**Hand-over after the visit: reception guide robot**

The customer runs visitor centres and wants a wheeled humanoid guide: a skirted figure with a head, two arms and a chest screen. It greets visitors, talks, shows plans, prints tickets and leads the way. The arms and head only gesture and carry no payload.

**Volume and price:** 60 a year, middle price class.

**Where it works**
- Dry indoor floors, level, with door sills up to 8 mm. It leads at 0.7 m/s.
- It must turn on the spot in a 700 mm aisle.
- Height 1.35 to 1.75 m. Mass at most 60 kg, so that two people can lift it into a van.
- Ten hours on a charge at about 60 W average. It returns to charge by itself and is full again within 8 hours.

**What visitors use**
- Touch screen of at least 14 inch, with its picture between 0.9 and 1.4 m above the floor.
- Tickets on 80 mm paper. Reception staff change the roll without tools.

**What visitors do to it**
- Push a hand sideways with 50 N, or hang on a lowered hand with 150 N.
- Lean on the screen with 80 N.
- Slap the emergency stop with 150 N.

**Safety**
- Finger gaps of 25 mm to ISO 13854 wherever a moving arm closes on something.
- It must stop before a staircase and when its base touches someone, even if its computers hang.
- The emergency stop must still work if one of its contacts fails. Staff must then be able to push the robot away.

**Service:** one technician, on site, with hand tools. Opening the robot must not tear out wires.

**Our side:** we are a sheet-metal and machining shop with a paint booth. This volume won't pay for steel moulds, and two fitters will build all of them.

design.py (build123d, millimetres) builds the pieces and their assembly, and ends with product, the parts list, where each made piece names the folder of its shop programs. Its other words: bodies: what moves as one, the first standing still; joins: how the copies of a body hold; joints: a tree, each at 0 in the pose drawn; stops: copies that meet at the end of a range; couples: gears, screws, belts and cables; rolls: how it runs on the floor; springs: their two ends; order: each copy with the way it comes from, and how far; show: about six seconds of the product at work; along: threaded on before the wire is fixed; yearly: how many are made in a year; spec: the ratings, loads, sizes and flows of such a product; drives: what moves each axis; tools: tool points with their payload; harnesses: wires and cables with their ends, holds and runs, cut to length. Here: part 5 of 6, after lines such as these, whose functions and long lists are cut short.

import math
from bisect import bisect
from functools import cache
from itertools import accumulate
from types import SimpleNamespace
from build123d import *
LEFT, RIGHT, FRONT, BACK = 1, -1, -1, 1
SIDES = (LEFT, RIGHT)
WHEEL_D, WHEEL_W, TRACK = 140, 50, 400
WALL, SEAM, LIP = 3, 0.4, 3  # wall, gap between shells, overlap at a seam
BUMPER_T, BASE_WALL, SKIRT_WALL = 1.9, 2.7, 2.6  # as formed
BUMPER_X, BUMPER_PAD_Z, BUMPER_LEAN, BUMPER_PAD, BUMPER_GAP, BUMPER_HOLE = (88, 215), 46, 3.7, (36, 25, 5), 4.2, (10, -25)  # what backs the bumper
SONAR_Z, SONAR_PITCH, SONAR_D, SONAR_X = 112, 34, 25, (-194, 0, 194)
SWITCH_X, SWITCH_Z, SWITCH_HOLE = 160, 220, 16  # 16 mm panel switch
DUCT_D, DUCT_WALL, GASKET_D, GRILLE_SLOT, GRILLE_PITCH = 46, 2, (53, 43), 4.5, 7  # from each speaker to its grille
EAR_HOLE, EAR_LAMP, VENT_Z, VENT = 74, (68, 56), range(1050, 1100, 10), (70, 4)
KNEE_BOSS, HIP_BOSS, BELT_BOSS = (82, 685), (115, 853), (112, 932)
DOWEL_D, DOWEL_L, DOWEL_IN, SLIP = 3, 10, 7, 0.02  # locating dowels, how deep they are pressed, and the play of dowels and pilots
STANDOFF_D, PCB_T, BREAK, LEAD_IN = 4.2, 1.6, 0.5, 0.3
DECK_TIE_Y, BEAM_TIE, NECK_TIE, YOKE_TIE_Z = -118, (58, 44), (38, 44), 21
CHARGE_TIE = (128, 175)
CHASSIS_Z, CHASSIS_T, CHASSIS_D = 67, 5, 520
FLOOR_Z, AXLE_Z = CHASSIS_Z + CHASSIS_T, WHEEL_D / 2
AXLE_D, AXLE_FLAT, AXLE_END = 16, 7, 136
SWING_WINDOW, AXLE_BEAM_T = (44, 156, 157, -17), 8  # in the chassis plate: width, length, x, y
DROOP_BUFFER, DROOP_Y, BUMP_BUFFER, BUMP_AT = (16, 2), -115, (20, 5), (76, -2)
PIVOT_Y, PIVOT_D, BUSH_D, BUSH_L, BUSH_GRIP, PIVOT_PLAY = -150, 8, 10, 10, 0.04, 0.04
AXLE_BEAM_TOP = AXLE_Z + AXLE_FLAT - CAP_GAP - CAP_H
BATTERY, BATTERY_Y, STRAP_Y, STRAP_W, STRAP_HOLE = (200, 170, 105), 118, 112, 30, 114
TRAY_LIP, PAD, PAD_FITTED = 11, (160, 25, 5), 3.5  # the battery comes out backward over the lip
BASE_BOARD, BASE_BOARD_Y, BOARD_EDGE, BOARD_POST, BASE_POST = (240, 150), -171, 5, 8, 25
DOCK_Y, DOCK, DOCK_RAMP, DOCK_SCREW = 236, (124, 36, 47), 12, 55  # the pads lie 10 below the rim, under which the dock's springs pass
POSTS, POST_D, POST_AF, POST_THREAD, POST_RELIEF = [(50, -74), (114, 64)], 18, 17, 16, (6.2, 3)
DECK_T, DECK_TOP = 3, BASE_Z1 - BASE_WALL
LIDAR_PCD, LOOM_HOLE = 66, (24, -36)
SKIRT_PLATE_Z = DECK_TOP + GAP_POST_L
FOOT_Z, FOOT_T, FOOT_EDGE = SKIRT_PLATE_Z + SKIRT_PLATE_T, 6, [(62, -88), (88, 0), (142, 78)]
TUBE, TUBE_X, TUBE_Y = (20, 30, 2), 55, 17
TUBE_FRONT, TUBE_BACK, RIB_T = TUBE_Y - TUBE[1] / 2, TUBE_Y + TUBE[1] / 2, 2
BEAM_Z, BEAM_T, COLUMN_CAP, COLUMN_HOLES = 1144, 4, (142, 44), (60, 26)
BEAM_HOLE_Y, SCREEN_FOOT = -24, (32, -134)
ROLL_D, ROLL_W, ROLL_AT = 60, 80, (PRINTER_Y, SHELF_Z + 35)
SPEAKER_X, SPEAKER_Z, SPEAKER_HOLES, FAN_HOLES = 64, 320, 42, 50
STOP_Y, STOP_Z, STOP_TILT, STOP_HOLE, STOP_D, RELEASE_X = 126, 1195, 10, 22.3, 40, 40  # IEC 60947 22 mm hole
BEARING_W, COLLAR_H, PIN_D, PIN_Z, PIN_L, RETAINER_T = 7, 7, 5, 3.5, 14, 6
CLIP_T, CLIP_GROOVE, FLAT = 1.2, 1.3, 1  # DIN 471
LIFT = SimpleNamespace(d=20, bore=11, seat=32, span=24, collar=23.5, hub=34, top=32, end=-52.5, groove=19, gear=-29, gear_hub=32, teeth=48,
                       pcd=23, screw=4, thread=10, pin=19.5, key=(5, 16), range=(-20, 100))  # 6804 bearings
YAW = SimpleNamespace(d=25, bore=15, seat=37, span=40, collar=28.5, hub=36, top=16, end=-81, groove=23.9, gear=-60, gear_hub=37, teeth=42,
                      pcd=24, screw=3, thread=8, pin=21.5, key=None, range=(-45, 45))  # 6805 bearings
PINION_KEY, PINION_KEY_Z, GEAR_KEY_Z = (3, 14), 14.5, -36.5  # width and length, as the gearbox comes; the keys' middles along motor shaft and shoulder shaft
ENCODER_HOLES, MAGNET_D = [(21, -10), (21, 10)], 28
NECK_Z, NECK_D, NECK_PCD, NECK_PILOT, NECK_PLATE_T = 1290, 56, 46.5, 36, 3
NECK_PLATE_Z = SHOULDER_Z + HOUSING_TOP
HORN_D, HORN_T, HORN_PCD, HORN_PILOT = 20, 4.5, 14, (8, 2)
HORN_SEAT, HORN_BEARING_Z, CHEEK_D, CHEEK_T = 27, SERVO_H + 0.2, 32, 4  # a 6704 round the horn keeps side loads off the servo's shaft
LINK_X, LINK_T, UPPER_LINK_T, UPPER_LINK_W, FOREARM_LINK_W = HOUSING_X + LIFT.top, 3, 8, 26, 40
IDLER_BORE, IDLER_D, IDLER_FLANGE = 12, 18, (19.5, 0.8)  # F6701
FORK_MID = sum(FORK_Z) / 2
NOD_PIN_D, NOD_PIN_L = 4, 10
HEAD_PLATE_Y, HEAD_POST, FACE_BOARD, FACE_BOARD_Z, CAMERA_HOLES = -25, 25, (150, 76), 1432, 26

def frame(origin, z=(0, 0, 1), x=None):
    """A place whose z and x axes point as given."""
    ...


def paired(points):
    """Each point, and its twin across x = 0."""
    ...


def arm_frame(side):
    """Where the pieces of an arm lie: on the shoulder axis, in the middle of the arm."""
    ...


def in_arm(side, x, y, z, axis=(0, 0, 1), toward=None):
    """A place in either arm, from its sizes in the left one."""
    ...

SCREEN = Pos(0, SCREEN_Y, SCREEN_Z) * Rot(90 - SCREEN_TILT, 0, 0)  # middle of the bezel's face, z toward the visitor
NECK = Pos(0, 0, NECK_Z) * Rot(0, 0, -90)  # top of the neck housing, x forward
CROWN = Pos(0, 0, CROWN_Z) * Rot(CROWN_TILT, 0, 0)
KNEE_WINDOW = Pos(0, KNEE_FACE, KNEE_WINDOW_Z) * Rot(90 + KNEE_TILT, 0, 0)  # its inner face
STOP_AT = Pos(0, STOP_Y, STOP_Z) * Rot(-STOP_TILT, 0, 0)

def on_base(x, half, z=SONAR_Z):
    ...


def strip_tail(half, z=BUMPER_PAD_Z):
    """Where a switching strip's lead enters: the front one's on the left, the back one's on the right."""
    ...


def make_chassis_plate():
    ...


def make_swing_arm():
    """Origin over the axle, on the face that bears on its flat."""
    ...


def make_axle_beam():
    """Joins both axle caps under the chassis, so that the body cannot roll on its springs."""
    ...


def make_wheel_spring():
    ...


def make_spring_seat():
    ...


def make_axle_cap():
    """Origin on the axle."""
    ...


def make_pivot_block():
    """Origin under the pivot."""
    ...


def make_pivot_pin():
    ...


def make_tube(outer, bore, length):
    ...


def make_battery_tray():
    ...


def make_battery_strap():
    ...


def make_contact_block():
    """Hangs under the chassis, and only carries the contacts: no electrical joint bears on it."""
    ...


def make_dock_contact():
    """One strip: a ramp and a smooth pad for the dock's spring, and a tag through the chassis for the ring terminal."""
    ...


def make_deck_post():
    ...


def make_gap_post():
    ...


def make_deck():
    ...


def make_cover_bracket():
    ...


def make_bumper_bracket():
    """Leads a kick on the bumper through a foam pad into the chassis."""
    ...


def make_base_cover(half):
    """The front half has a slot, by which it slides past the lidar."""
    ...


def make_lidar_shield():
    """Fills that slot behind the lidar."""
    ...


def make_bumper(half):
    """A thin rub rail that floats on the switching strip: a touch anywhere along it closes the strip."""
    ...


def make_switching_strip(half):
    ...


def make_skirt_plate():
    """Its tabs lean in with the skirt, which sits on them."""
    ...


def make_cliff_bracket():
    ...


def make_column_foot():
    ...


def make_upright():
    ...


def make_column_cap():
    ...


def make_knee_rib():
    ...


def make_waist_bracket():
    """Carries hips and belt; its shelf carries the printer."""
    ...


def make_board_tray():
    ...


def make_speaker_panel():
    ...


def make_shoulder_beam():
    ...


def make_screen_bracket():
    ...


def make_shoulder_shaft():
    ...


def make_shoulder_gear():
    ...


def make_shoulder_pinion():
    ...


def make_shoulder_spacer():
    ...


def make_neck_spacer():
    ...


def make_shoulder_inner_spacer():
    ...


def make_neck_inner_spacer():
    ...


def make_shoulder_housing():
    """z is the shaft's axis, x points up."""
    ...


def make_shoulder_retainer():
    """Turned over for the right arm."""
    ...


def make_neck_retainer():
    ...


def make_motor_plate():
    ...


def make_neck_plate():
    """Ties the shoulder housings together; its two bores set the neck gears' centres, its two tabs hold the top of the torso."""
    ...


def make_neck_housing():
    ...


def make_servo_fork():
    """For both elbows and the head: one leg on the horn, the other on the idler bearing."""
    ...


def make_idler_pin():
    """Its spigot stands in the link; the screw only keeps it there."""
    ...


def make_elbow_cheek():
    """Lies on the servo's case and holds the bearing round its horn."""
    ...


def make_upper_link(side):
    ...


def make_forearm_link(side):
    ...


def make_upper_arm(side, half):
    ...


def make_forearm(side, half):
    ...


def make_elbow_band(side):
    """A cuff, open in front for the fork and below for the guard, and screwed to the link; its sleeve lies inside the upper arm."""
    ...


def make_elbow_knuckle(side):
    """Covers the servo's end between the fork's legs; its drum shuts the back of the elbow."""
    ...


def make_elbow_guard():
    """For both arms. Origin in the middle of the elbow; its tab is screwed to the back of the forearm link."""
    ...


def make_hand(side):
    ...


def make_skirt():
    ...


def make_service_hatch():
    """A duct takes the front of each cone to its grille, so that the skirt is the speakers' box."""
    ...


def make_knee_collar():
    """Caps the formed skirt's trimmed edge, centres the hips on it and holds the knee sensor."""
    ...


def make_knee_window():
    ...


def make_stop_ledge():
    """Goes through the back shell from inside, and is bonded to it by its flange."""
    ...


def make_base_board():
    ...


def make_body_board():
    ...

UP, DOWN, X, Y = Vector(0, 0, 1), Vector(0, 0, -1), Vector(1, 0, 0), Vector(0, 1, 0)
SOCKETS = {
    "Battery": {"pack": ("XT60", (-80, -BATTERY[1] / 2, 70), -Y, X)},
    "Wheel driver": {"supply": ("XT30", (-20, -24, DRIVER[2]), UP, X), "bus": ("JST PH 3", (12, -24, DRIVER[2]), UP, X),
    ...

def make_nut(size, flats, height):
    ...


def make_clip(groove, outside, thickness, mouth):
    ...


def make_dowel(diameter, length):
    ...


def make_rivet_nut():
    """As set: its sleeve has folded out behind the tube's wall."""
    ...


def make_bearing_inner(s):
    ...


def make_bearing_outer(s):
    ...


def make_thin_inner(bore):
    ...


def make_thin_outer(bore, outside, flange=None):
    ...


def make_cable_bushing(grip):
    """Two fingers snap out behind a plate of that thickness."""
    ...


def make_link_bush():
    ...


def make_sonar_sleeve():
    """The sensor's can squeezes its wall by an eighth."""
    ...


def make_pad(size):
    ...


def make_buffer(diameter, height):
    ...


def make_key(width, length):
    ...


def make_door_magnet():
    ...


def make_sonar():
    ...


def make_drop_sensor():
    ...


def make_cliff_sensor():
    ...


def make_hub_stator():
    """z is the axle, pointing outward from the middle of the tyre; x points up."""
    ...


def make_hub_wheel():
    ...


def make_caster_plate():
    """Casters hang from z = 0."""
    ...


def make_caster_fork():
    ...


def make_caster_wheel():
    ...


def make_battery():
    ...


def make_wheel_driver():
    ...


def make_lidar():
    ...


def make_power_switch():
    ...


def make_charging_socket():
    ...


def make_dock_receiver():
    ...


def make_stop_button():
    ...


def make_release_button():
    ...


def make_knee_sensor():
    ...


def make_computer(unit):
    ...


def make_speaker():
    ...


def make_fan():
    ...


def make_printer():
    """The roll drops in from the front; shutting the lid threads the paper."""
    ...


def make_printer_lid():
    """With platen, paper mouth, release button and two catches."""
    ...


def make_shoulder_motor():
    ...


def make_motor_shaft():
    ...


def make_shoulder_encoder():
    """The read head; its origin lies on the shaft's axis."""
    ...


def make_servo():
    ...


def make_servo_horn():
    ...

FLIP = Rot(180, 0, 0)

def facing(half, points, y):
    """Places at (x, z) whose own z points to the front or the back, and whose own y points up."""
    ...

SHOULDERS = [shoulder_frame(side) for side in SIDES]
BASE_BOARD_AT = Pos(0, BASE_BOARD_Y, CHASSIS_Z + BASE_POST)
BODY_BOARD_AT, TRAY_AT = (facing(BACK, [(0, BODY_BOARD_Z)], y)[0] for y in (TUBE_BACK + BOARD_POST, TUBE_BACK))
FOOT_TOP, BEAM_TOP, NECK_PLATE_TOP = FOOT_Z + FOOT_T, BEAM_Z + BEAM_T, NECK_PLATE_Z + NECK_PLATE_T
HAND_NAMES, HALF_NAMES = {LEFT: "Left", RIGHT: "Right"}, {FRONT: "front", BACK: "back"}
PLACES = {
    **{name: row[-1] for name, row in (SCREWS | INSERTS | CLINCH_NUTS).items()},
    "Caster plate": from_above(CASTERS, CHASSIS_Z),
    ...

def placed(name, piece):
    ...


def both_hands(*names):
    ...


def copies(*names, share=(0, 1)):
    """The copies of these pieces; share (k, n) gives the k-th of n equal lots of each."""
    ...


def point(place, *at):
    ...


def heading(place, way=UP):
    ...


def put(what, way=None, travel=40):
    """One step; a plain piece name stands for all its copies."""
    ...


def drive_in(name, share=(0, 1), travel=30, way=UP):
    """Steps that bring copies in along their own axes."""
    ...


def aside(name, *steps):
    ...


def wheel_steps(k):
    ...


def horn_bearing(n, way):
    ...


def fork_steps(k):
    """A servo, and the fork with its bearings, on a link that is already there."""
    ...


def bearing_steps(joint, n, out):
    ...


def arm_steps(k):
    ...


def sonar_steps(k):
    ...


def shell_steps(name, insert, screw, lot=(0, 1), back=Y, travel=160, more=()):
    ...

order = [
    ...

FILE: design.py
    put("Pivot block", UP), *drive_in("Pivot block screw", travel=40), put("Droop buffer", UP), *wheel_steps(0), *wheel_steps(1),
    aside("axle beam", put("Axle beam"), put("Bump buffer", UP)), put("@axle beam", DOWN), *drive_in("Axle beam screw"),
    *[put(copies("Caster plate", "Caster fork", "Caster wheel", share=(k, 3)), DOWN) for k in range(3)],
    *drive_in("Caster screw", travel=12),
    *[aside(f"contact {n}", put(f"Dock contact-{n}"), put(f"Contact nut-{n}", -Y)) for n in (1, 2)],
    aside("dock contacts", put("Contact block"), *drive_in("Contact block insert"), *drive_in("Contact insert"), put("@contact 1", DOWN, 70), put("@contact 2", DOWN, 70),
          *drive_in("Contact screw")),
    put("@dock contacts", DOWN), *drive_in("Contact block screw"), *drive_in("Terminal screw"),
    put("Bumper bracket", DOWN), *drive_in("Bumper screw"), *drive_in("Bumper pad", way=DOWN),
    put("Battery tray", UP), put("Battery", UP, 120), aside("strap", put("Battery strap"), put("Battery pad", DOWN, 120)), put("@strap", UP, 120), *drive_in("Strap screw"),
    put("Wheel driver", UP), *drive_in("Driver screw"), put("Base board", UP), *drive_in("Base board screw"), put("Drop sensor", UP), *drive_in("Drop sensor screw"),
    *[step for k in range(6) for step in (aside(f"bracket {k + 1}", put(f"Cover bracket-{k + 1}"), *drive_in("Cover nut", (k, 6), 8)), put(f"@bracket {k + 1}", UP))],
    *drive_in("Cover bracket screw"), put("Deck post", UP), *drive_in("Deck post screw"),
    aside("deck", put("Deck"), put("Deck bushing", UP), put("Lidar", UP), *drive_in("Lidar screw"), put("Lidar shield", UP), *drive_in("Shield screw", travel=50),
          *drive_in("Spring seat", (1, 2)), *drive_in("Upper seat screw")),
    put("Wheel spring", UP), put("@deck", UP), put("Gap post", UP),
    aside("skirt plate", put("Skirt plate"), *drive_in("Skirt plate nut", travel=8)), put("@skirt plate", UP),
    *[step for k in range(2) for step in (aside(f"cliff sensor {k + 1}", put(f"Cliff bracket-{k + 1}"), *drive_in("Cliff sensor nut", (k, 2), 8),
                                                *drive_in("Cliff sensor", (k, 2)), *drive_in("Cliff sensor screw", (k, 2))), put(f"@cliff sensor {k + 1}", UP))],
    *drive_in("Cliff bracket screw"),
    aside("column", put("Column foot"), put("Upright", UP), put("Column cap", UP), *drive_in("Rivet nut")), put("@column", UP), *drive_in("Column screw"),
    put("Foot bushing", UP), put("Navigation computer", Y), *drive_in("Computer screw", (0, 2)),
    aside("speakers", put("Speaker panel"), *drive_in("Speaker nut"), *drive_in("Hatch nut"), *drive_in("Speaker gasket"),
          put(["Speaker", "Fan"], -Y), *drive_in("Speaker screw"), *drive_in("Fan screw")),
    put("@speakers", UP), *drive_in("Panel screw"),
    aside("collar", put("Knee collar"), *drive_in("Knee sensor", way=DOWN), put("Knee window", -Y)),
    aside("skirt", put("Skirt"), put("@collar", UP, 120)), put("@skirt", UP, 930), *drive_in("Skirt screw"),
    aside("waist", put("Waist bracket"), *drive_in("Belt nut")), put("@waist", -Y), put("Knee rib", -Y), *drive_in("Rib screw"),
    put("Printer", UP, 80), *drive_in("Printer screw"), put("Paper roll", -Y, 80), put("Printer lid", -Y),
    put("Interaction computer", -Y), *drive_in("Computer screw", (1, 2)),
    put("Shoulder beam", UP), *drive_in("Beam screw"), put("Beam bushing", UP),
    *arm_steps(0), *arm_steps(1), *drive_in("Housing screw"),
    aside("tray", put("Board tray"), put("Tray standoff", -Y), put("Body board", Y), *drive_in("Body board screw")), put("@tray", Y), *drive_in("Tray screw"),
    aside("spindle", put("Neck spindle"), put("Stop pin-3", -Y), *drive_in("Hub dowel", (2, 3))),
    aside("neck plate", put("Neck plate"), horn_bearing(3, DOWN), put(["Servo-4", "Servo horn-4"], UP), *drive_in("Servo screw", (3, 4))),
    aside("yoke", put("Neck yoke"), put("Nod pin", -X)),
    aside("head plate", put("Head plate"), put("Head standoff", Y), put(["Face board", "Camera"], -Y), *drive_in("Face board screw")),
    aside("neck", put("Neck housing"), *bearing_steps("Neck", 1, UP), put("Neck sleeve", UP), *drive_in("Sleeve screw"), put("@neck plate", DOWN, 60),
          *drive_in("Neck housing screw"), put("@spindle", UP, 130), put("Neck gear", DOWN, 50), *drive_in("Gear set screw", (2, 3)), put("Neck circlip", DOWN),
          put("Neck pinion", DOWN), *drive_in("Neck pinion screw"),
          put("@yoke", UP), *drive_in("Yoke screw"), *fork_steps(2), put("@head plate", UP, 60), *drive_in("Fork screw", (2, 3))),
    put("@neck", UP, 60), *drive_in("Neck plate screw"),
    {"put": ["Service hatch-1"], "path": [[0, 0, 8], [0, 120, 0]]}, *drive_in("Hatch screw", travel=100),
    *shell_steps("Hips", "Hip insert", "Hip screw"),
    aside("chest", put("Torso front"), *drive_in("Torso insert")), put("@chest", -Y, 200),
    aside("upper back", put("Torso back"), put("Stop ledge", heading(STOP_AT, -Y), 90),
          *drive_in("Stop button"), *drive_in("Release button"), put(["Stop nut", "Release nut"], heading(STOP_AT, DOWN), 30)),
    put("@upper back", Y, 200), *drive_in("Torso screw", travel=200),
    put("Belt back", Y, 160), *drive_in("Belt screw", travel=160), aside("paper door", put("Belt front"), put("Door magnet", Y)), put("@paper door", -Y, 160),
    *[step for k, side in enumerate(SIDES) for limb in ("Upper arm", "Forearm")
      for step in shell_steps(f"{HAND_NAMES[side]} {limb.lower()}", f"{limb} insert", f"{limb} screw", (k, 2), heading(arm_frame(side), Y), 70)],
    *shell_steps("Head", "Head insert", "Head screw", more=[
        put(both_hands("eye ring"), -Y), put(both_hands("eye lens"), -Y), *drive_in("Ear bezel"), *drive_in("Ear lamp"), *drive_in("Ear lens"),
        put("Crown", heading(CROWN)), put("Camera window", -Y)]),
    # The screen is closed on the bench, and comes off whole by the two screws under its hood
    aside("screen bracket", put("Screen bracket"), *drive_in("Screen nut", travel=8), *drive_in("Screen foot nut", travel=8)),
    aside("bezel", put("Screen bezel"), *drive_in("Bezel insert"), *drive_in("Rim insert"), put(["Display", "Sensor bar"], heading(SCREEN, DOWN)), *drive_in("Sensor bar screw")),
    aside("screen", put("Screen back"), put("@screen bracket", Y, 120), *drive_in("Screen screw"), put("@bezel", heading(SCREEN)),
          *drive_in("Bezel screw"), *drive_in("Display screw")),
    put("@screen", -Y, 120), *drive_in("Screen foot screw", travel=45),
    aside("front cover", put("Base cover front"), put("Switching strip front", UP, 220), put("Bumper front", UP, 220), *sonar_steps(0), *sonar_steps(1), *sonar_steps(2)),
    put("@front cover", -Y, 300),
    aside("back cover", put("Base cover back"), put("Switching strip back", UP, 220), put("Bumper back", UP, 220),
          *drive_in("Power switch"), *drive_in("Charging socket"), *drive_in("Dock receiver"), *drive_in("Panel nut"), *sonar_steps(3)),
    put("@back cover", Y, 300), *drive_in("Cover screw"),
]


# ==== Wiring
# Rails
#   PACK    25.6 V from the battery, 20 A fuse and a shunt that counts the charge both ways; the power switch closes main relay K1,
#           and the controller lets it go when 5% of the charge is left, which keeps two hours for the brake release
#   DRIVES  25.6 V behind motor relays K2 and K3 in series; K4 charges the drives through a resistor before K3 closes. At each start the
#           controller measures the rail behind K2 with all open, then that behind K3 and K4 with only K2 closed, and so finds any welded contact
#   WHEELS  from DRIVES, 10 A blade fuse: wheel driver, and by the hub leads both motors with Hall sensors and encoders
#   MOTORS  from DRIVES, 8 A fuse, by the main loom: two stepper drivers (1.5 A a phase) and four converters
#   SERVO   12 V, a 3 A converter and a 3 A fuse for each servo: both elbows by the arm looms, yaw and pitch by the neck loom
#   SAFE    25.6 V, 1 A fuse: stop button, the coils of K2 to K4, and by the hub leads both wheel brakes (0.25 A each)
#   PUSH    25.6 V ahead of K1, 1 A fuse, by the main loom: while the release button is held, both wheel brakes are open and K2 is held off
#   BODY    25.6 V, 5 A fuse, by the main loom: interaction computer (2 A fuse; it feeds display, cameras and speakers)
#   PRINTER 12 V, 2.5 A, made from BODY, 3 A fuse
#   NAV     25.6 V, 2 A fuse: navigation computer, which feeds lidar, knee sensor and fan
#   +5V     1 A on each board: sonars, drop and cliff sensors and dock receiver; shoulder encoders, eye and ear lamps
#   CHARGE  29.2 V, 5 A from socket or dock, each sensed, through diodes and a 6.3 A fuse; the charger's plug holds K2 open
# The stop button has two channels: one contact feeds K2's coil, the other grounds K3's, and K4 needs both. Either takes the power from all eight
# drives and lets the wheel brakes close. Without power, relays short the steppers' windings, and a raised arm sinks at some 3 degrees a second.

SONAR_PINS = [["+5V", f"TRIG{group}", f"ECHO{n}", "GND"] for n, group in enumerate((1, 2, 1, 3), 1)]  # the two that look to the sides fire together
DROP_PINS = [["+5V", f"DROP{n}", "GND"] for n in range(1, 7)]
CLIFF_PINS = [["+5V", f"CLIFF{n}", "GND"] for n in (1, 2)]
STRIP_PINS = [[f"STRIP{n}", "GND"] for n in (1, 2)]
LOOM_PINS = ["BODY", "MOTORS", "MOTORS", "CANH", "STOP_B", "STOP_A", "PUSH_A", "GND", "GND", "GND", "CANL", "SAFE", "GND", "PUSH_B"]
STOP_PINS, PUSH_PINS = ["SAFE", "STOP_A", "STOP_B", "GND"], ["PUSH_A", "PUSH_B"]
BRAKE_PINS = ["BRAKE_P", "BRAKE"]
# Each board's sockets: plug, place of pin 1, nets
HEADERS = {
    "Base board": {"J1": ("XT60", (-102, 67), ["GND", "PACK"]), "J2": ("XT30", (62, 67), ["GND", "WHEELS"]), "J3": ("Micro-Fit", (-28.5, 14), LOOM_PINS),
                   "J4": ("Micro-Fit", (88, 62), ["CHARGE", "DOCK", "PLUGGED", "+5V", "+5V", "DROP5", "GND", "GND", "GND", "BEACON", "GND", None]),
                   "J5": ("Micro-Fit", (14, 14), ["NAV", "GND", "CANH", "CANL"]), "J6": ("XH", (73, 63), ["KEY_A", "KEY_B"]),
                   "J7": ("PH", (44, -64), [*SONAR_PINS[0], *SONAR_PINS[1], *SONAR_PINS[2], *STRIP_PINS[0]]),
                   "J8": ("PH", (44, 27), CLIFF_PINS[0] + CLIFF_PINS[1]),
                   "J10": ("XH", (60, 38), ["CANH", "CANL", "GND"]),
                   **{f"J{11 + k}": ("PH", at, DROP_PINS[k]) for k, at in enumerate(((92, -64), (-96, -64), (108, -14), (-112, -14)))},
                   "J15": ("XH", (108, 12), BRAKE_PINS), "J16": ("XH", (-111, 12), BRAKE_PINS),
                   "J17": ("PH", (-90, 14), SONAR_PINS[3] + STRIP_PINS[1] + DROP_PINS[5])},
    "Body board": {"J1": ("Micro-Fit", (38, -46), LOOM_PINS), "J2": ("Micro-Fit", (18, -48), ["HOST", "GND", "CANH", "CANL"]),
                   "J3": ("VH", (-14, -50), ["PRINTER", "GND"]),
                   **{ref: ("Micro-Fit", (x, 50), [f"{arm}_{net}" for net in ("A1", "A2", "B1", "B2", "ANGLE")] + ["+5V", "GND", "GND", f"{arm}_SERVO", "BUS"])
                      for ref, x, arm in (("J4", -52, "L"), ("J5", 40, "R"))},
                   "J6": ("Micro-Fit", (-24, 50), ["GND", "YAW_SERVO", "BUS", "+5V", "GND", "NOD_SERVO", "BUS", "LAMPS"]),
                   "J7": ("XH", (10, 50), STOP_PINS + PUSH_PINS)},
    "Face board": {ref: (kind, at, ["+5V", "LAMPS"]) for ref, kind, at in (("J1", "PH side", (-1, -30)), ("J2", "PH", (66, -6)), ("J3", "PH", (-68, -6)))},
}
COLOURS = {"GND": "black", "CANH": "yellow", "CANL": "green", "+5V": "orange", "U": "yellow", "V": "green", "W": "blue", "DP": "green",
           **{f"{arm}_{end}": colour for arm in "LR" for end, colour in (("A1", "black"), ("A2", "green"), ("B1", "red"), ("B2", "blue"))},
           "HALL_U": "yellow", "HALL_V": "green", "HALL_W": "blue", "ENC_A": "brown", "ENC_B": "grey",
           **dict.fromkeys(["PACK", "WHEELS", "BODY", "NAV", "HOST", "PRINTER", "MOTORS", "SAFE", "CHARGE", "DOCK", "FAN", "BRAKE_P"], "red"),
           **{f"{joint}_SERVO": "red" for joint in ("L", "R", "YAW", "NOD")}, "STOP_A": "violet", "STOP_B": "blue", "PUSH_A": "brown", "PUSH_B": "grey"}


def place_of(copy):
    name, _, number = copy.rpartition("-")
    return PLACES[name][int(number) - 1]


def header(board, ref, **more):
    return {"board": f"{board} board-1", "ref": ref, **more}


def plug(copy, port="port", **more):
    kind, mouth, out, row = SOCKETS[copy.rpartition("-")[0]][port]
    return terminal(copy, kind, mouth, out, row, **more)


def terminal(copy, by, at, out, row=X, **more):
    place = place_of(copy)
    return {"on": copy, "by": by, "at": point(place, *at), "out": heading(place, out), "row": heading(place, row), **more}


def tie(copy, at, along):
    return {"tie": copy, "at": list(at), "along": list(along)}


def tape(copy, at, along):
    return {"by": "tape", "on": copy, "at": list(at), "along": list(along)}


def branch(at, along):
    return {"at": list(at), "along": list(along)}


def wires(start, end, nets, gauge, amps, pins=None, first=1):
    """One wire a net, to the pins of the end in turn from the first; pins are those at the start, if they differ."""
    return [[net, f"{start}.{pins[k] if pins else k + 1}", f"{end}.{k + first}", f"AWG{gauge} {COLOURS.get(net, 'white')} silicone", amps] for k, net in enumerate(nets)]


def cable(kind, d, start, end, amps):
    return {"kind": kind, "d": d, "from": start, "to": end, "amps": amps}


def cores(kind, d, pins, amps):
    """A cable of the main loom, between like pins."""
    return cable(kind, d, "base", "body", amps) | {"cores": [[LOOM_PINS[pin - 1], str(pin), str(pin), COLOURS[LOOM_PINS[pin - 1]], amps] for pin in pins]}


def sheathed(start, end, nets, amps, pins=None, first=1):
    """A control cable with a core for each net, coloured to DIN 47100."""
    colours, d = ["white", "brown", "green", "yellow", "grey", "pink"], {2: 3.5, 3: 3.5, 4: 3.9, 6: 4.5}[len(nets)]
    inside = [[net, str(pins[k] if pins else k + 1), str(k + first), colours[k], amps] for k, net in enumerate(nets)]
    return cable(f"{len(nets)}x0.14 cable", d, start, end, amps) | {"cores": inside}


def covered(cover, *via):
    return {"via": list(via), "cover": cover}


def harness(name, after, ends, runs, wires=(), cables=(), **holds):
    return {"name": name, "after": after, "ends": ends, "holds": holds, "runs": runs, "wires": list(wires), "cables": list(cables)}


def hub_lead(k):
    side = SIDES[k]
    sensors = ["+5V", "GND", "HALL_U", "HALL_V", "HALL_W", "ENC_A", "ENC_B", "NTC"]
    return harness(f"{HAND_NAMES[side]} hub lead", BASE_OPEN,
                   {"hub": terminal(f"Hub stator-{k + 1}", "lead", (0, 0, AXLE_END - TRACK / 2), DOWN, Y, pitch=1),
                    "phases": plug("Wheel driver-1", f"phases {side}"), "sensors": plug("Wheel driver-1", f"sensors {side}"),
                    "brake": header("Base", f"J{15 + k}", keyed="red housings")},
                   [covered("sleeve", "hub", 90, [side * 102, 0, 90], "y"), ["y", 90, [side * 55, -8, 145], "phases"], ["y", 85, [side * 55, 8, 138], "sensors"],
                    covered("twisted", "y", 120, [side * 84, -22, 140], [side * 96, -38, 95], "floor", 145, [side * 104, -90, 110], [side * 108, -130, 130], "brake")],
                   wires("hub", "phases", "UVW", 18, 5) + wires("hub", "sensors", sensors, 26, 0.05, range(4, 12))
                   + wires("hub", "brake", BRAKE_PINS, 24, 0.25, (12, 13)),
                   y=branch((side * 88, 0, 122), (-side, 0, 2)), floor=tape("Chassis plate-1", (side * 100, -58, FLOOR_Z + 1.6), -Y))


def rear_holds(k):
    """The way of a loom from the base board over one wheel's lead to the tail."""
    side, beside = SIDES[k], POST_D / 2 + 4.5
    return {"post": tie(f"Deck post-{k + 1}", (side * (POSTS[0][0] + beside), POSTS[0][1], 158), UP),
            "deck": tape("Deck-1", (side * 92, -5, DECK_TOP - DECK_T - 4.5), (side, 2, 0)),
            "rear": tie(f"Deck post-{k + 3}", (side * (POSTS[1][0] + beside), POSTS[1][1], 128), DOWN),
            "floor": tie("Chassis plate-1", (side * CHARGE_TIE[0], CHARGE_TIE[1], FLOOR_Z + 4.5), Y), "y": branch((side * 112, 210, 82), (-side, 0.4, 0)),
            "tail": tape("Deck-1", (side * 112, 212, DECK_TOP - DECK_T - 4), (side, 1, 0))}


def on_cover(half, place, way=X):
    """A taped hold inside a half of the base cover."""
    return tape(f"Base cover {HALF_NAMES[half]}-1", point(place, 0, 0, -BASE_WALL - 5), heading(place, way))


def under_roof(half, x, y, along):
    return tape(f"Base cover {HALF_NAMES[half]}-1", (x, y, DECK_TOP - 5), along)


def strip_lead(half):
    """It is threaded through the cover before its contacts go into the loom's housing."""
    place = strip_tail(half)
    return {"on": f"Switching strip {HALF_NAMES[half]}-1", "by": "lead", "at": point(place), "out": heading(place, DOWN), "row": heading(place, X), "pitch": 1.4}


def cover_plug(side, kind, mates, way):
    """One half of an inline pair, at a flank of the back cover."""
    return {"by": kind, "at": [side * 195, 160, 160], "out": [0, way, 0], "row": [0, 0, 1], "mates": f"{mates}.inline"}


def service_loop(side):
    """From the tail of the chassis to that pair: it lets the cover go 300 back, and is too short to reach the wheel."""
    return covered("braid", "y", 150, [side * 108, 214, 120], [side * 108, 190, 165], "tail",
                   290, [side * 135, 228, 165], [side * 150, 205, 118], [side * 160, 150, 105], [side * 178, 112, 135], "inline")


def arm_loom(k):
    side, n, ref = SIDES[k], k + 1, f"J{4 + k}"
    nets, at = HEADERS["Body board"][ref][2], SHOULDERS[k]

    def arm(*where):
        return point(in_arm(side, *where))

    return harness(f"{HAND_NAMES[side]} arm loom", BODY_OPEN,
                   {"board": header("Body", ref, keyed="each reaches only its own side"), "motor": plug(f"Shoulder motor-{n}"),
                    "encoder": plug(f"Shoulder encoder-{n}"), "elbow": plug(f"Servo-{n}")},
                   [["board", 75, [side * 50, 72, 1135], [side * 58, 58, 1153], "beam"], ["beam", 60, [side * 58, 18, 1170], "y"],
                    ["y", 105, [side * 35, 4, 1203], [side * 11, -28, 1188], "motor"], ["y", 75, [side * 66, -14, 1210], "encoder"],
                    ["y", 260, point(at, 0, 0, LIFT.end - 10), point(at, 0, 0, 0), point(at, 0, 0, LIFT.top + UPPER_LINK_T), arm(6, -3, -20), arm(-4, -6, -50), "link"],
                    ["link", 75, "elbow"]],
                   wires("board", "motor", nets[:4], 24, 1.5) + wires("board", "encoder", nets[4:7], 28, 0.02, (5, 6, 7))
                   + wires("board", "elbow", nets[7:], 22, 1.2, (8, 9, 10)),
                   beam=tie("Shoulder beam-1", (side * BEAM_TIE[0], BEAM_TIE[1], BEAM_TOP + 3), -Y), y=branch((side * 58, 17, 1190), UP),
                   link=tie(f"{HAND_NAMES[side]} upper link-1", arm(LINK_X + UPPER_LINK_T + 2.5, -6, -80), DOWN))


BASE_OPEN, DECK_ON, COLUMN_UP, BODY_OPEN = "Deck post screw-1", "@deck", "Panel screw-1", "Neck plate screw-1"
TUBE_TIES, COVER_LOOM_Z = range(530, 951, 140), 165
CHARGE_PINS, BEACON_PINS, KEY_PINS = ["CHARGE", "GND", "PLUGGED"], ["+5V", "BEACON", "GND"], ["KEY_A", "KEY_B"]
BESIDE_TUBE, USB_PINS = TUBE_X + TUBE[0] / 2 + 4, ["+5V", "DM", "DP", "GND"]
harnesses = [
    harness("Battery lead", BASE_OPEN, {"board": header("Base", "J1"), "pack": plug("Battery-1", "pack")},
            [["board", 160, [-88, -60, 162], "pack"]], wires("board", "pack", ["GND", "PACK"], 12, 18)),
    harness("Drive supply", BASE_OPEN, {"board": header("Base", "J2"), "driver": plug("Wheel driver-1", "supply")},
            [["board", 150, [15, -85, 148], "driver"]], wires("board", "driver", ["GND", "WHEELS"], 16, 10)),
    harness("Drive bus", BASE_OPEN, {"board": header("Base", "J10"), "driver": plug("Wheel driver-1", "bus")},
            [covered("twisted", "board", 135, [26, -92, 128], "driver")], wires("board", "driver", ["CANH", "CANL", "GND"], 26, 0.05)),
    hub_lead(0), hub_lead(1),
    # Each half of the base cover is wired on the bench, and can be drawn right off before it is unplugged
    harness("Front cover loom", "Sonar-3",
            {"board": header("Base", "J7", after="@front cover", fitted_in_place=True), "strip": strip_lead(FRONT),
             **{f"sonar{n}": plug(f"Sonar-{n}", keyed="each reaches only its own sonar") for n in (1, 2, 3)}},
            [covered("braid", "board", 270, [58, -228, 150], [85, -170, 168], [135, -118, 180], "roof"),
             ["roof", 125, [240, -95, 170], [256, -76, 140], "flank", 85, [262, -72, 70], "strip"],
             ["roof", 150, [226, -125, 180], [212, -172, 168], "left", 125, [135, -238, 164], "middle", 115, [25, -250, 164], "centre", 112, [-85, -250, 164], "right"],
             ["left", 100, [160, -205, 130], "sonar3"], ["middle", 125, [20, -236, 140], "sonar2"], ["right", 115, [-165, -222, 160], [-155, -195, 130], "sonar1"]],
            cables=[*[sheathed("board", f"sonar{k + 1}", SONAR_PINS[k], 0.02, range(4 * k + 1, 4 * k + 5)) for k in range(3)],
                    sheathed("board", "strip", STRIP_PINS[0], 0.01, (13, 14))],
            roof=under_roof(FRONT, 195, -105, X), flank=on_cover(FRONT, strip_tail(FRONT, SONAR_Z), Y),
            **{name: on_cover(FRONT, on_base(x, FRONT, COVER_LOOM_Z)) for name, x in (("left", 185), ("middle", 80), ("centre", -30), ("right", -135))}),
    *[harness(f"Drop lead {k + 1}", BASE_OPEN, {"board": header("Base", f"J{11 + k}", keyed="numbered labels"), "sensor": plug(f"Drop sensor-{k + 1}", keyed="numbered labels")},
              [["board", length, [x, y, z], "sensor"]], wires("board", "sensor", DROP_PINS[k], 26, 0.03))
      for k, (x, y, z, length) in enumerate(paired([(120, -238, 120, 85), (180, -150, 135, 185)]))],
    harness("Rear loom", DECK_ON,
            {"board": header("Base", "J17", after=BASE_OPEN), "inline": cover_plug(RIGHT, "Micro-Fit 2x3", "Sonar tail", FRONT), "drop": plug("Drop sensor-6")},
            [covered("braid", "board", 115, [-70, -100, 135], "post", 100, [-70, -56, 186], "deck", 130, [-118, 45, 184], "rear", 145, [-129, 85, 90], "floor", 42, "y"),
             service_loop(RIGHT), ["y", 90, [-125, 228, 112], "drop"]],
            cables=[sheathed("board", "inline", SONAR_PINS[3] + STRIP_PINS[1], 0.02), sheathed("board", "drop", DROP_PINS[5], 0.03, (7, 8, 9))], **rear_holds(1)),
    harness("Sonar tail", "Sonar-4",
            {"inline": cover_plug(RIGHT, "Micro-Fit 2x3", "Rear loom", BACK) | {"fitted_in_place": True}, "sonar": plug("Sonar-4"), "strip": strip_lead(BACK)},
            [["inline", 82, [-188, 205, 160], "corner", 105, [-115, 248, 164], "wall", 120, [-15, 232, 135], "sonar"],
             ["inline", 135, [-178, 202, 168], [-172, 178, 184], [-205, 145, 186], "roof", 125, [-232, 85, 178], [-256, 74, 140], "flank", 85, [-262, 72, 70], "strip"]],
            cables=[sheathed("inline", "sonar", SONAR_PINS[3], 0.02), sheathed("inline", "strip", STRIP_PINS[1], 0.01, (5, 6))],
            corner=on_cover(BACK, on_base(-165, BACK, COVER_LOOM_Z)), wall=on_cover(BACK, on_base(-70, BACK, COVER_LOOM_Z)),
            roof=under_roof(BACK, -215, 108, -Y), flank=on_cover(BACK, strip_tail(BACK, SONAR_Z), Y)),
    harness("Socket tail", "Sonar-4",
            {"inline": cover_plug(LEFT, "Micro-Fit 2x4", "Charging loom", BACK), "socket": terminal("Charging socket-1", "solder", (0, 0, -18), DOWN, pitch=4),
             "beacon": plug("Dock receiver-1"), "switch": terminal("Power switch-1", "spade 2.8", (0, 0, -21), DOWN, pitch=6)},
            [["inline", 82, [188, 205, 160], "corner", 64, [135, 244, 164], "wall"], ["wall", 100, [70, 226, 155], "socket"],
             ["wall", 150, [60, 238, 175], [15, 218, 160], "beacon"],
             ["inline", 110, [176, 194, 180], "roof", 145, [140, 128, 205], [116, 98, 216], "switch"]],
            wires("inline", "socket", CHARGE_PINS, 20, 5) + wires("inline", "beacon", BEACON_PINS, 26, 0.01, (4, 5, 6))
            + wires("inline", "switch", KEY_PINS, 22, 0.05, (7, 8)),
            corner=on_cover(BACK, on_base(165, BACK, COVER_LOOM_Z)), wall=on_cover(BACK, on_base(110, BACK, COVER_LOOM_Z)),
            roof=under_roof(BACK, 160, 176, -Y)),
    harness("Charging loom", DECK_ON,
            {"board": header("Base", "J4", keyed="only this loom reaches it", after=BASE_OPEN), "key": header("Base", "J6", after=BASE_OPEN),
             "drop": plug("Drop sensor-5", keyed="numbered labels"), "inline": cover_plug(LEFT, "Micro-Fit 2x4", "Socket tail", FRONT),
             **{f"lug{n}": terminal(f"Terminal screw-{n}", "ring M4", (0, 0, 0), -X, UP, after=BASE_OPEN) for n in (1, 2)}},
            [covered("braid", "board", 80, "post", 100, [70, -56, 186], "deck", 130, [118, 45, 184], "rear", 145, [129, 85, 90], "floor", 42, "y"),
             ["key", 72, "post"], service_loop(LEFT),
             ["y", 80, [75, 220, 80], "lug1"], ["y", 135, [60, 227, 79], [26, 228, 79], "lug2"], ["y", 90, [125, 228, 112], "drop"]],
            wires("board", "inline", CHARGE_PINS, 20, 5, (1, 7, 3)) + wires("board", "lug1", ["DOCK"], 20, 5, [2]) + wires("board", "lug2", ["GND"], 20, 5, [8]),
            [sheathed("board", "inline", BEACON_PINS, 0.01, (4, 10, 9), 4), sheathed("key", "inline", KEY_PINS, 0.05, first=7),
             sheathed("board", "drop", DROP_PINS[4], 0.03, (5, 6, 11))],
            **rear_holds(0)),
    harness("Cliff loom", COLUMN_UP,
            {"board": header("Base", "J8", after=BASE_OPEN), **{f"sensor{n}": plug(f"Cliff sensor-{n}", keyed="numbered labels") for n in (1, 2)}},
            [covered("braid", "board", 105, "post", 245, [26, -29, 185], [26, -28, 256], [4, -44, 268], "plate"),
             *[["plate", 102, [side * 28, -158, 272], f"sensor{n}"] for n, side in enumerate(SIDES, 1)]],
            cables=[sheathed("board", "sensor1", CLIFF_PINS[0], 0.07), sheathed("board", "sensor2", CLIFF_PINS[1], 0.07, (4, 5, 6))],
            post=tie("Deck post-1", (POSTS[0][0] - POST_D / 2 - 3, POSTS[0][1], 146), UP) | {"after": BASE_OPEN}, plate=tape("Skirt plate-1", (0, -120, FOOT_Z + 3), -Y)),
    harness("Navigation supply", COLUMN_UP, {"board": header("Base", "J5", after=BASE_OPEN), "computer": plug("Navigation computer-1", "supply")},
            [covered("twisted", "board", 355, [LOOM_HOLE[0] - 5, LOOM_HOLE[1] - 3, 185], [LOOM_HOLE[0] - 5, LOOM_HOLE[1], 255], "computer")],
            wires("board", "computer", HEADERS["Base board"]["J5"][2], 22, 0.6)),

    harness("Lidar cable", COLUMN_UP, {"lidar": plug("Lidar-1", after=DECK_ON), "computer": plug("Navigation computer-1", "lidar")},
            [["lidar", 110, [0, -165, 155], "deck"],
             ["deck", 280, [20, -62, 170], [LOOM_HOLE[0] + 5, LOOM_HOLE[1] - 3, 195], [LOOM_HOLE[0] + 5, LOOM_HOLE[1], 250], "computer"]],
            cables=[cable("USB cable", 3.5, "lidar", "computer", 0.5)], deck=tie("Deck-1", (0, DECK_TIE_Y, DECK_TOP - DECK_T - 2), Y) | {"after": DECK_ON}),
    harness("Fan lead", COLUMN_UP, {"fan": terminal("Fan-1", "lead", (-FAN_HOLES / 2 - 5, -18, 12), -X, Y), "computer": plug("Navigation computer-1", "fan")},
            [["fan", 125, [-45, 90, 275], "computer"]], wires("fan", "computer", ["FAN", "GND"], 26, 0.1)),
    harness("Knee lead", "Skirt screw-1", {"sensor": plug("Knee sensor-1"), "computer": plug("Navigation computer-1", "knee")},
            [["sensor", 150, "tube", 85, "computer"]], wires("sensor", "computer", ["+5V", "SDA", "SCL", "GND"], 26, 0.03),
            tube=tie("Upright-2", (BESIDE_TUBE - 2 * TUBE_X - 2, TUBE_Y, 495), DOWN) | {"after": COLUMN_UP}),
    harness("Main loom", BODY_OPEN, {"base": header("Base", "J3", after=BASE_OPEN), "body": header("Body", "J1")},
            [covered("braid", "base", 350, [-LOOM_HOLE[0], LOOM_HOLE[1], 185], [-LOOM_HOLE[0], LOOM_HOLE[1], 255], [-72, -16, 284], "low"),
             covered("braid", "low", 111, "mid", 101, f"tie{TUBE_TIES[0]}", *[word for z in TUBE_TIES[1:] for word in (142, f"tie{z}")],
                     139, [-60, 52, 975], [-46, 78, 996], "body")],
            [[LOOM_PINS[pin - 1], f"base.{pin}", f"body.{pin}", f"AWG20 {COLOURS[LOOM_PINS[pin - 1]]} silicone", 3.3] for pin in (1, 2, 3, 8, 9, 10)],
            [cores("2x0.25 twisted pair cable", 3.4, (4, 11), 0.05), cores("6x0.25 cable", 4.9, (5, 6, 7, 12, 13, 14), 0.6)],
            **{name: tie("Upright-2", (-BESIDE_TUBE - 1, TUBE_Y, z), UP) | {"after": COLUMN_UP} for name, z in [("low", 320), ("mid", 430), *[(f"tie{z}", z) for z in TUBE_TIES]]}),
    harness("Data loom", BODY_OPEN,
            {"net": plug("Interaction computer-1", "net"), "sound": plug("Interaction computer-1", "sound"), "nav": plug("Navigation computer-1", "net", after=COLUMN_UP),
             **{f"speaker{n}": terminal(f"Speaker-{n}", "spade 2.8", (0, 27, 6), Y, pitch=8, after=COLUMN_UP) for n in (1, 2)}},
            [["net", 85, "top"], ["sound", 55, "top"], covered("braid", "low", 55, "shin", 122, "knee", 142, "hip", 122, "waist", 110, [66, -20, 962], "top"), ["low", 69, "nav"],
             covered("twisted", "low", 130, [45, 75, 450], "pair"), ["pair", 95, [35, 105, 392], "speaker1"], ["pair", 105, [-35, 105, 392], "speaker2"]],
            wires("sound", "speaker1", ["LEFT_P", "LEFT_N"], 24, 1) + wires("sound", "speaker2", ["RIGHT_P", "RIGHT_N"], 24, 1, (3, 4)),
            [cable("Cat6 slim patch cable", 3.8, "net", "nav", 0.1)], top=branch((50, -62, 985), (1, 1, -3)), hip=tie("Upright-1", (BESIDE_TUBE, TUBE_Y, TUBE_TIES[2]), UP),
            waist=tie("Upright-1", (BESIDE_TUBE, TUBE_Y, TUBE_TIES[2] + 120), UP), knee=tie("Upright-1", (BESIDE_TUBE, TUBE_Y, TUBE_TIES[1]), UP),
            shin=tie("Upright-1", (BESIDE_TUBE, TUBE_Y, TUBE_TIES[1] - 120), UP) | {"after": COLUMN_UP},
            low=branch((60, 41, 505), (-1, 1, -3)), pair=branch((5, 88, 410), (-1, 1, -2))),
    harness("Computer supply", BODY_OPEN, {"board": header("Body", "J2"), "computer": plug("Interaction computer-1", "supply")},
            [covered("twisted", "board", 140, [-20, 70, 995], [-20, 20, 955], "computer")], wires("board", "computer", HEADERS["Body board"]["J2"][2], 22, 1)),
    harness("Printer supply", BODY_OPEN, {"board": header("Body", "J3"), "printer": plug("Printer-1", "supply")},
            [["board", 145, [14, 70, 995], [20, 15, 968], "printer"]], wires("board", "printer", ["PRINTER", "GND"], 20, 2.5)),
    harness("Printer cable", BODY_OPEN, {"computer": plug("Interaction computer-1", "printer"), "printer": plug("Printer-1", "data")},
            [["computer", 175, [-45, -68, 980], [-86, -42, 925], "printer"]], cables=[cable("USB cable", 3.5, "computer", "printer", 0.1)]),
    # Long enough to be plugged in with the back shell 200 off
    harness("Stop lead", "Stop nut-1",
            {"board": header("Body", "J7", after="@upper back"), "button": terminal("Stop button-1", "solder", (0, 0, -31), DOWN, pitch=5),
             "release": terminal("Release button-1", "solder", (0, 0, -25), DOWN, pitch=6)},
            [covered("braid", "board", 260, [-42, 70, 1098], [-48, 70, 1055], [-5, 72, 1032], [36, 74, 1055], "back"),
             ["back", 75, [10, 100, 1150], "button"], ["back", 78, [34, 100, 1153], "release"]],
            cables=[sheathed("board", "button", STOP_PINS, 0.6), sheathed("board", "release", PUSH_PINS, 0.5, (5, 6))], back=tape("Torso back-1", (24, 90.5, 1116), UP)),
    arm_loom(0), arm_loom(1),
    harness("Neck loom", BODY_OPEN,
            {"board": header("Body", "J6", keyed="only this loom reaches it"), "yaw": plug("Servo-4"), "pitch": plug("Servo-3"), "lamps": header("Face", "J1")},
            [["board", 80, [30, 72, 1135], [NECK_TIE[0], 58, 1153], "beam"], ["beam", 175, [42, 28, 1175], [60, 42, 1225], [88, 36, 1256], "yaw"],
             ["beam", 220, [16, 18, 1168], [0, 3, NECK_Z + YAW.end - 10], [0, 3, NECK_Z + YAW.top], "yoke"],
             ["yoke", 85, [-6, 30, 1338], [-6, 50, 1350], "pitch"], ["yoke", 100, [0, -30, 1355], "lamps"]],
            wires("board", "yaw", ["GND", "YAW_SERVO", "BUS"], 22, 1) + wires("board", "pitch", ["GND", "NOD_SERVO", "BUS"], 22, 1, (5, 6, 7))
            + wires("board", "lamps", ["+5V", "LAMPS"], 26, 0.25, (4, 8)),
            beam=tie("Shoulder beam-1", (*NECK_TIE, BEAM_TOP + 3), -Y), yoke=tie("Neck yoke-1", (2.5 - FORK_MID, 0, NECK_Z + YAW.top + YOKE_TIE_Z), UP)),
    *[harness(f"{HAND_NAMES[side]} ear lead", BODY_OPEN,
              {"board": header("Face", f"J{n + 1}", keyed="each reaches only its own side"), "lamp": terminal(f"Ear lamp-{n}", "lead", (-sum(EAR_LAMP) / 4, 0, 0), DOWN, Y)},
              [["board", 65, [side * 77, -62, 1432], [side * 82, -42, 1438], "lamp"]], wires("board", "lamp", ["+5V", "LAMPS"], 28, 0.06)) for n, side in enumerate(SIDES, 1)],
    harness("Camera lead", BODY_OPEN, {"computer": plug("Interaction computer-1", "camera"), "camera": plug("Camera-1")},
            [covered("twisted", "computer", 262, [0, BEAM_HOLE_Y, BEAM_Z], [0, -3, NECK_Z + YAW.end - 10], [0, -3, NECK_Z + YAW.top], "yoke"),
             covered("twisted", "yoke", 148, [-4, -32, 1358], [0, -34, 1395], "plate", 75, "camera")], wires("computer", "camera", USB_PINS, 28, 0.2),
            yoke=tie("Neck yoke-1", (1.5 - FORK_MID, -10, NECK_Z + YAW.top + YOKE_TIE_Z), UP),
            plate=tie("Head plate-1", (0, HEAD_PLATE_Y - 1.5, FACE_BOARD_Z + 8), UP) | {"after": "Head standoff-1"}),
    # Its loop hangs in the chest, and lets the screen stand 220 off while it is plugged in
    harness("Screen cable", BODY_OPEN, {"computer": plug("Interaction computer-1", "screen"), "display": plug("Display-1", "video")},
            [["computer", 80, "beam", 320, [36, -56, 1125], [30, -64, 1085], [-10, -64, 1074], [-26, -58, 1108], [-10, -85, 1132], "display"]],
            cables=[cable("USB cable", 4, "computer", "display", 2)],
            beam=tape("Shoulder beam-1", (0, -48, BEAM_Z - 2.5), X)),
    harness("Sensor bar lead", "Sensor bar screw-1", {"bar": plug("Sensor bar-1"), "display": plug("Display-1", "hub")},
            [covered("twisted", "bar", 75, point(SCREEN, 49, 102, -19), point(SCREEN, 59, 60, -19), "display")], wires("bar", "display", USB_PINS, 28, 0.3)),
]


if __name__ == "__main__":
    assembly = Compound(children=[
        Pos(0, 0, CHASSIS_Z) * make_chassis_plate(),  # Chassis plate-1
        *placed("Caster plate", make_caster_plate()),  # Caster plate
        *placed("Caster fork", make_caster_fork()),  # Caster fork
        *placed("Caster wheel", make_caster_wheel()),  # Caster wheel
        *placed("Hub stator", make_hub_stator()),  # Hub stator
        *placed("Hub wheel", make_hub_wheel()),  # Hub wheel
        *placed("Swing arm", make_swing_arm()),  # Swing arm
        *placed("Axle cap", make_axle_cap()),  # Axle cap
        *placed("Pivot block", make_pivot_block()),  # Pivot block
        *placed("Pivot pin", make_pivot_pin()),  # Pivot pin
        *placed("Pivot clip", make_clip(6, 12, 0.7, 5.3)),  # Pivot clip
        *placed("Pivot bush", make_tube(BUSH_D + BUSH_GRIP, PIVOT_D, BUSH_L)),  # Pivot bush
        Pos(0, 0, AXLE_BEAM_TOP - AXLE_BEAM_T) * make_axle_beam(),  # Axle beam-1
        *placed("Wheel spring", make_wheel_spring()),  # Wheel spring
        *placed("Spring seat", make_spring_seat()),  # Spring seat
        *placed("Droop buffer", make_buffer(*DROOP_BUFFER)),  # Droop buffer
        *placed("Bump buffer", make_buffer(*BUMP_BUFFER)),  # Bump buffer
        *placed("Bumper bracket", make_bumper_bracket()),  # Bumper bracket
        *placed("Bumper pad", make_pad(BUMPER_PAD)),  # Bumper pad
        Pos(0, BATTERY_Y, FLOOR_Z) * make_battery_tray(),  # Battery tray-1
        *placed("Battery", make_battery()),  # Battery
        Pos(0, STRAP_Y, FLOOR_Z + RIB_T) * make_battery_strap(),  # Battery strap-1
        Pos(0, STRAP_Y, FLOOR_Z + RIB_T + BATTERY[2] + PAD_FITTED) * make_pad(PAD),  # Battery pad-1
        *placed("Wheel driver", make_wheel_driver()),  # Wheel driver
        BASE_BOARD_AT * make_base_board(),  # Base board-1
        *placed("Base standoff", make_tube(STANDOFF_D, 3, BASE_POST)),  # Base standoff
        *placed("Drop sensor", make_drop_sensor()),  # Drop sensor
        *placed("Cliff bracket", make_cliff_bracket()),  # Cliff bracket
        *placed("Cliff sensor", make_cliff_sensor()),  # Cliff sensor
        Pos(0, DOCK_Y, CHASSIS_Z) * make_contact_block(),  # Contact block-1
        *placed("Dock contact", make_dock_contact()),  # Dock contact
        *placed("Deck post", make_deck_post()),  # Deck post
        Pos(0, 0, DECK_TOP - DECK_T) * make_deck(),  # Deck-1
        *placed("Gap post", make_gap_post()),  # Gap post
        *placed("Lidar", make_lidar()),  # Lidar
        *placed("Cover bracket", make_cover_bracket()),  # Cover bracket
        Pos() * make_lidar_shield(),  # Lidar shield-1
        *placed("Deck bushing", make_cable_bushing(DECK_T)),  # Deck bushing
        *placed("Foot bushing", make_cable_bushing(FOOT_T)),  # Foot bushing
        *placed("Beam bushing", make_cable_bushing(BEAM_T)),  # Beam bushing
        Pos() * make_base_cover(FRONT),  # Base cover front-1
        Pos() * make_base_cover(BACK),  # Base cover back-1
        Pos() * make_bumper(FRONT),  # Bumper front-1
        Pos() * make_bumper(BACK),  # Bumper back-1
        Pos() * make_switching_strip(FRONT),  # Switching strip front-1
        Pos() * make_switching_strip(BACK),  # Switching strip back-1
        *placed("Sonar", make_sonar()),  # Sonar
        *placed("Sonar sleeve", make_sonar_sleeve()),  # Sonar sleeve
        *placed("Power switch", make_power_switch()),  # Power switch
        *placed("Charging socket", make_charging_socket()),  # Charging socket
        *placed("Dock receiver", make_dock_receiver()),  # Dock receiver
        *placed("Panel nut", make_nut(SWITCH_HOLE, 19, 3)),  # Panel nut
        Pos(0, 0, SKIRT_PLATE_Z) * make_skirt_plate(),  # Skirt plate-1
        Pos(0, 0, FOOT_Z) * make_column_foot(),  # Column foot-1
        *placed("Upright", make_upright()),  # Upright
        *placed("Rivet nut", make_rivet_nut()),  # Rivet nut
        Pos(0, TUBE_Y, BEAM_Z - FOOT_T) * make_column_cap(),  # Column cap-1
        *placed("Navigation computer", make_computer("Navigation computer")),  # Navigation computer
        *placed("Interaction computer", make_computer("Interaction computer")),  # Interaction computer
        Pos() * make_speaker_panel(),  # Speaker panel-1
        *placed("Speaker", make_speaker()),  # Speaker
        *placed("Speaker gasket", make_tube(*GASKET_D, PAD[2])),  # Speaker gasket
        *placed("Fan", make_fan()),  # Fan
        Pos() * make_skirt(),  # Skirt-1
        Pos() * make_service_hatch(),  # Service hatch-1
        Pos() * make_knee_collar(),  # Knee collar-1
        *placed("Knee sensor", make_knee_sensor()),  # Knee sensor
        KNEE_WINDOW * make_knee_window(),  # Knee window-1
        facing(FRONT, [(0, KNEE_BOSS[1])], TUBE_FRONT)[0] * make_knee_rib(),  # Knee rib-1
        Pos() * make_waist_bracket(),  # Waist bracket-1
        *placed("Printer", make_printer()),  # Printer
        *placed("Printer lid", make_printer_lid()),  # Printer lid
        *placed("Door magnet", make_door_magnet()),  # Door magnet
        frame((-ROLL_W / 2, *ROLL_AT), X) * make_tube(ROLL_D, 13, ROLL_W),  # Paper roll-1
        TRAY_AT * make_board_tray(),  # Board tray-1
        *placed("Tray standoff", make_tube(STANDOFF_D, 3, BOARD_POST)),  # Tray standoff
        BODY_BOARD_AT * make_body_board(),  # Body board-1
        Pos(0, 0, BEAM_Z) * make_shoulder_beam(),  # Shoulder beam-1
        Pos() * make_stop_ledge(),  # Stop ledge-1
        *placed("Stop button", make_stop_button()),  # Stop button
        STOP_AT * Pos(0, 0, -WALL) * FLIP * make_nut(22, 26, 4),  # Stop nut-1
        *placed("Release button", make_release_button()),  # Release button
        STOP_AT * Pos(RELEASE_X, 0, -WALL) * FLIP * make_nut(SWITCH_HOLE, 19, 3),  # Release nut-1
        Pos() * make_screen_bracket(),  # Screen bracket-1
        *placed("Shoulder housing", make_shoulder_housing()),  # Shoulder housing
        *placed("Shoulder bearing outer", make_bearing_outer(LIFT)),  # Shoulder bearing outer
        *placed("Shoulder bearing inner", make_bearing_inner(LIFT)),  # Shoulder bearing inner
        *placed("Shoulder spacer", make_shoulder_spacer()),  # Shoulder spacer
        *placed("Shoulder inner spacer", make_shoulder_inner_spacer()),  # Shoulder inner spacer
        *placed("Housing dowel", make_dowel(DOWEL_D, DOWEL_L)),  # Housing dowel
        *placed("Hub dowel", make_dowel(DOWEL_D, DOWEL_L)),  # Hub dowel
        *placed("Shoulder retainer", make_shoulder_retainer()),  # Shoulder retainer
        *placed("Shoulder shaft", make_shoulder_shaft()),  # Shoulder shaft
        *placed("Stop pin", make_dowel(PIN_D, PIN_L)),  # Stop pin
        *placed("Shoulder gear", make_shoulder_gear()),  # Shoulder gear
        *placed("Shoulder circlip", make_clip(LIFT.groove, LIFT.d + 5, CLIP_T, 4)),  # Shoulder circlip
        *placed("Encoder ring", make_tube(MAGNET_D, LIFT.d + 0.05, 4)),  # Encoder ring
        *placed("Link bush", make_link_bush()),  # Link bush
        *placed("Shoulder encoder", make_shoulder_encoder()),  # Shoulder encoder
        *placed("Motor plate", make_motor_plate()),  # Motor plate
        *placed("Shoulder motor", make_shoulder_motor()),  # Shoulder motor
        *placed("Motor shaft", make_motor_shaft()),  # Motor shaft
        *placed("Shoulder pinion", make_shoulder_pinion()),  # Shoulder pinion
        *placed("Pinion key", make_key(*PINION_KEY)),  # Pinion key
        *placed("Gear key", make_key(*LIFT.key)),  # Gear key
        *placed("Servo", make_servo()),  # Servo
        *placed("Servo horn", make_servo_horn()),  # Servo horn
        *placed("Servo fork", make_servo_fork()),  # Servo fork
        *placed("Idler outer", make_thin_outer(IDLER_BORE, IDLER_D, IDLER_FLANGE)),  # Idler outer
        *placed("Idler inner", make_thin_inner(IDLER_BORE)),  # Idler inner
        *placed("Idler pin", make_idler_pin()),  # Idler pin
        *placed("Elbow cheek", make_elbow_cheek()),  # Elbow cheek
        *placed("Horn bearing outer", make_thin_outer(HORN_D, HORN_SEAT)),  # Horn bearing outer
        *placed("Horn bearing inner", make_thin_inner(HORN_D)),  # Horn bearing inner
        *placed("Elbow pin", make_dowel(NOD_PIN_D, NOD_PIN_L)),  # Elbow pin
        *placed("Elbow guard", make_elbow_guard()),  # Elbow guard
        arm_frame(LEFT) * make_upper_link(LEFT),  # Left upper link-1
        arm_frame(LEFT) * make_elbow_band(LEFT),  # Left elbow band-1
        arm_frame(LEFT) * make_elbow_knuckle(LEFT),  # Left elbow knuckle-1
        arm_frame(LEFT) * make_forearm_link(LEFT),  # Left forearm link-1
        arm_frame(LEFT) * make_hand(LEFT),  # Left hand-1
        arm_frame(LEFT) * make_upper_arm(LEFT, FRONT),  # Left upper arm front-1
        arm_frame(LEFT) * make_upper_arm(LEFT, BACK),  # Left upper arm back-1
        arm_frame(LEFT) * make_forearm(LEFT, FRONT),  # Left forearm front-1
        arm_frame(LEFT) * make_forearm(LEFT, BACK),  # Left forearm back-1
        arm_frame(RIGHT) * make_upper_link(RIGHT),  # Right upper link-1
        arm_frame(RIGHT) * make_elbow_band(RIGHT),  # Right elbow band-1
        arm_frame(RIGHT) * make_elbow_knuckle(RIGHT),  # Right elbow knuckle-1
        arm_frame(RIGHT) * make_forearm_link(RIGHT),  # Right forearm link-1
        arm_frame(RIGHT) * make_hand(RIGHT),  # Right hand-1
        arm_frame(RIGHT) * make_upper_arm(RIGHT, FRONT),  # Right upper arm front-1
        arm_frame(RIGHT) * make_upper_arm(RIGHT, BACK),  # Right upper arm back-1
        arm_frame(RIGHT) * make_forearm(RIGHT, FRONT),  # Right forearm front-1
        arm_frame(RIGHT) * make_forearm(RIGHT, BACK),  # Right forearm back-1
        Pos(0, 0, NECK_PLATE_Z) * make_neck_plate(),  # Neck plate-1
        NECK * make_neck_housing(),  # Neck housing-1
        *placed("Neck bearing outer", make_bearing_outer(YAW)),  # Neck bearing outer
        *placed("Neck bearing inner", make_bearing_inner(YAW)),  # Neck bearing inner
        NECK * Pos(0, 0, BEARING_W - YAW.span) * make_neck_spacer(),  # Neck spacer-1
        NECK * Pos(0, 0, BEARING_W - YAW.span) * make_neck_inner_spacer(),  # Neck inner spacer-1
        NECK * make_neck_retainer(),  # Neck retainer-1
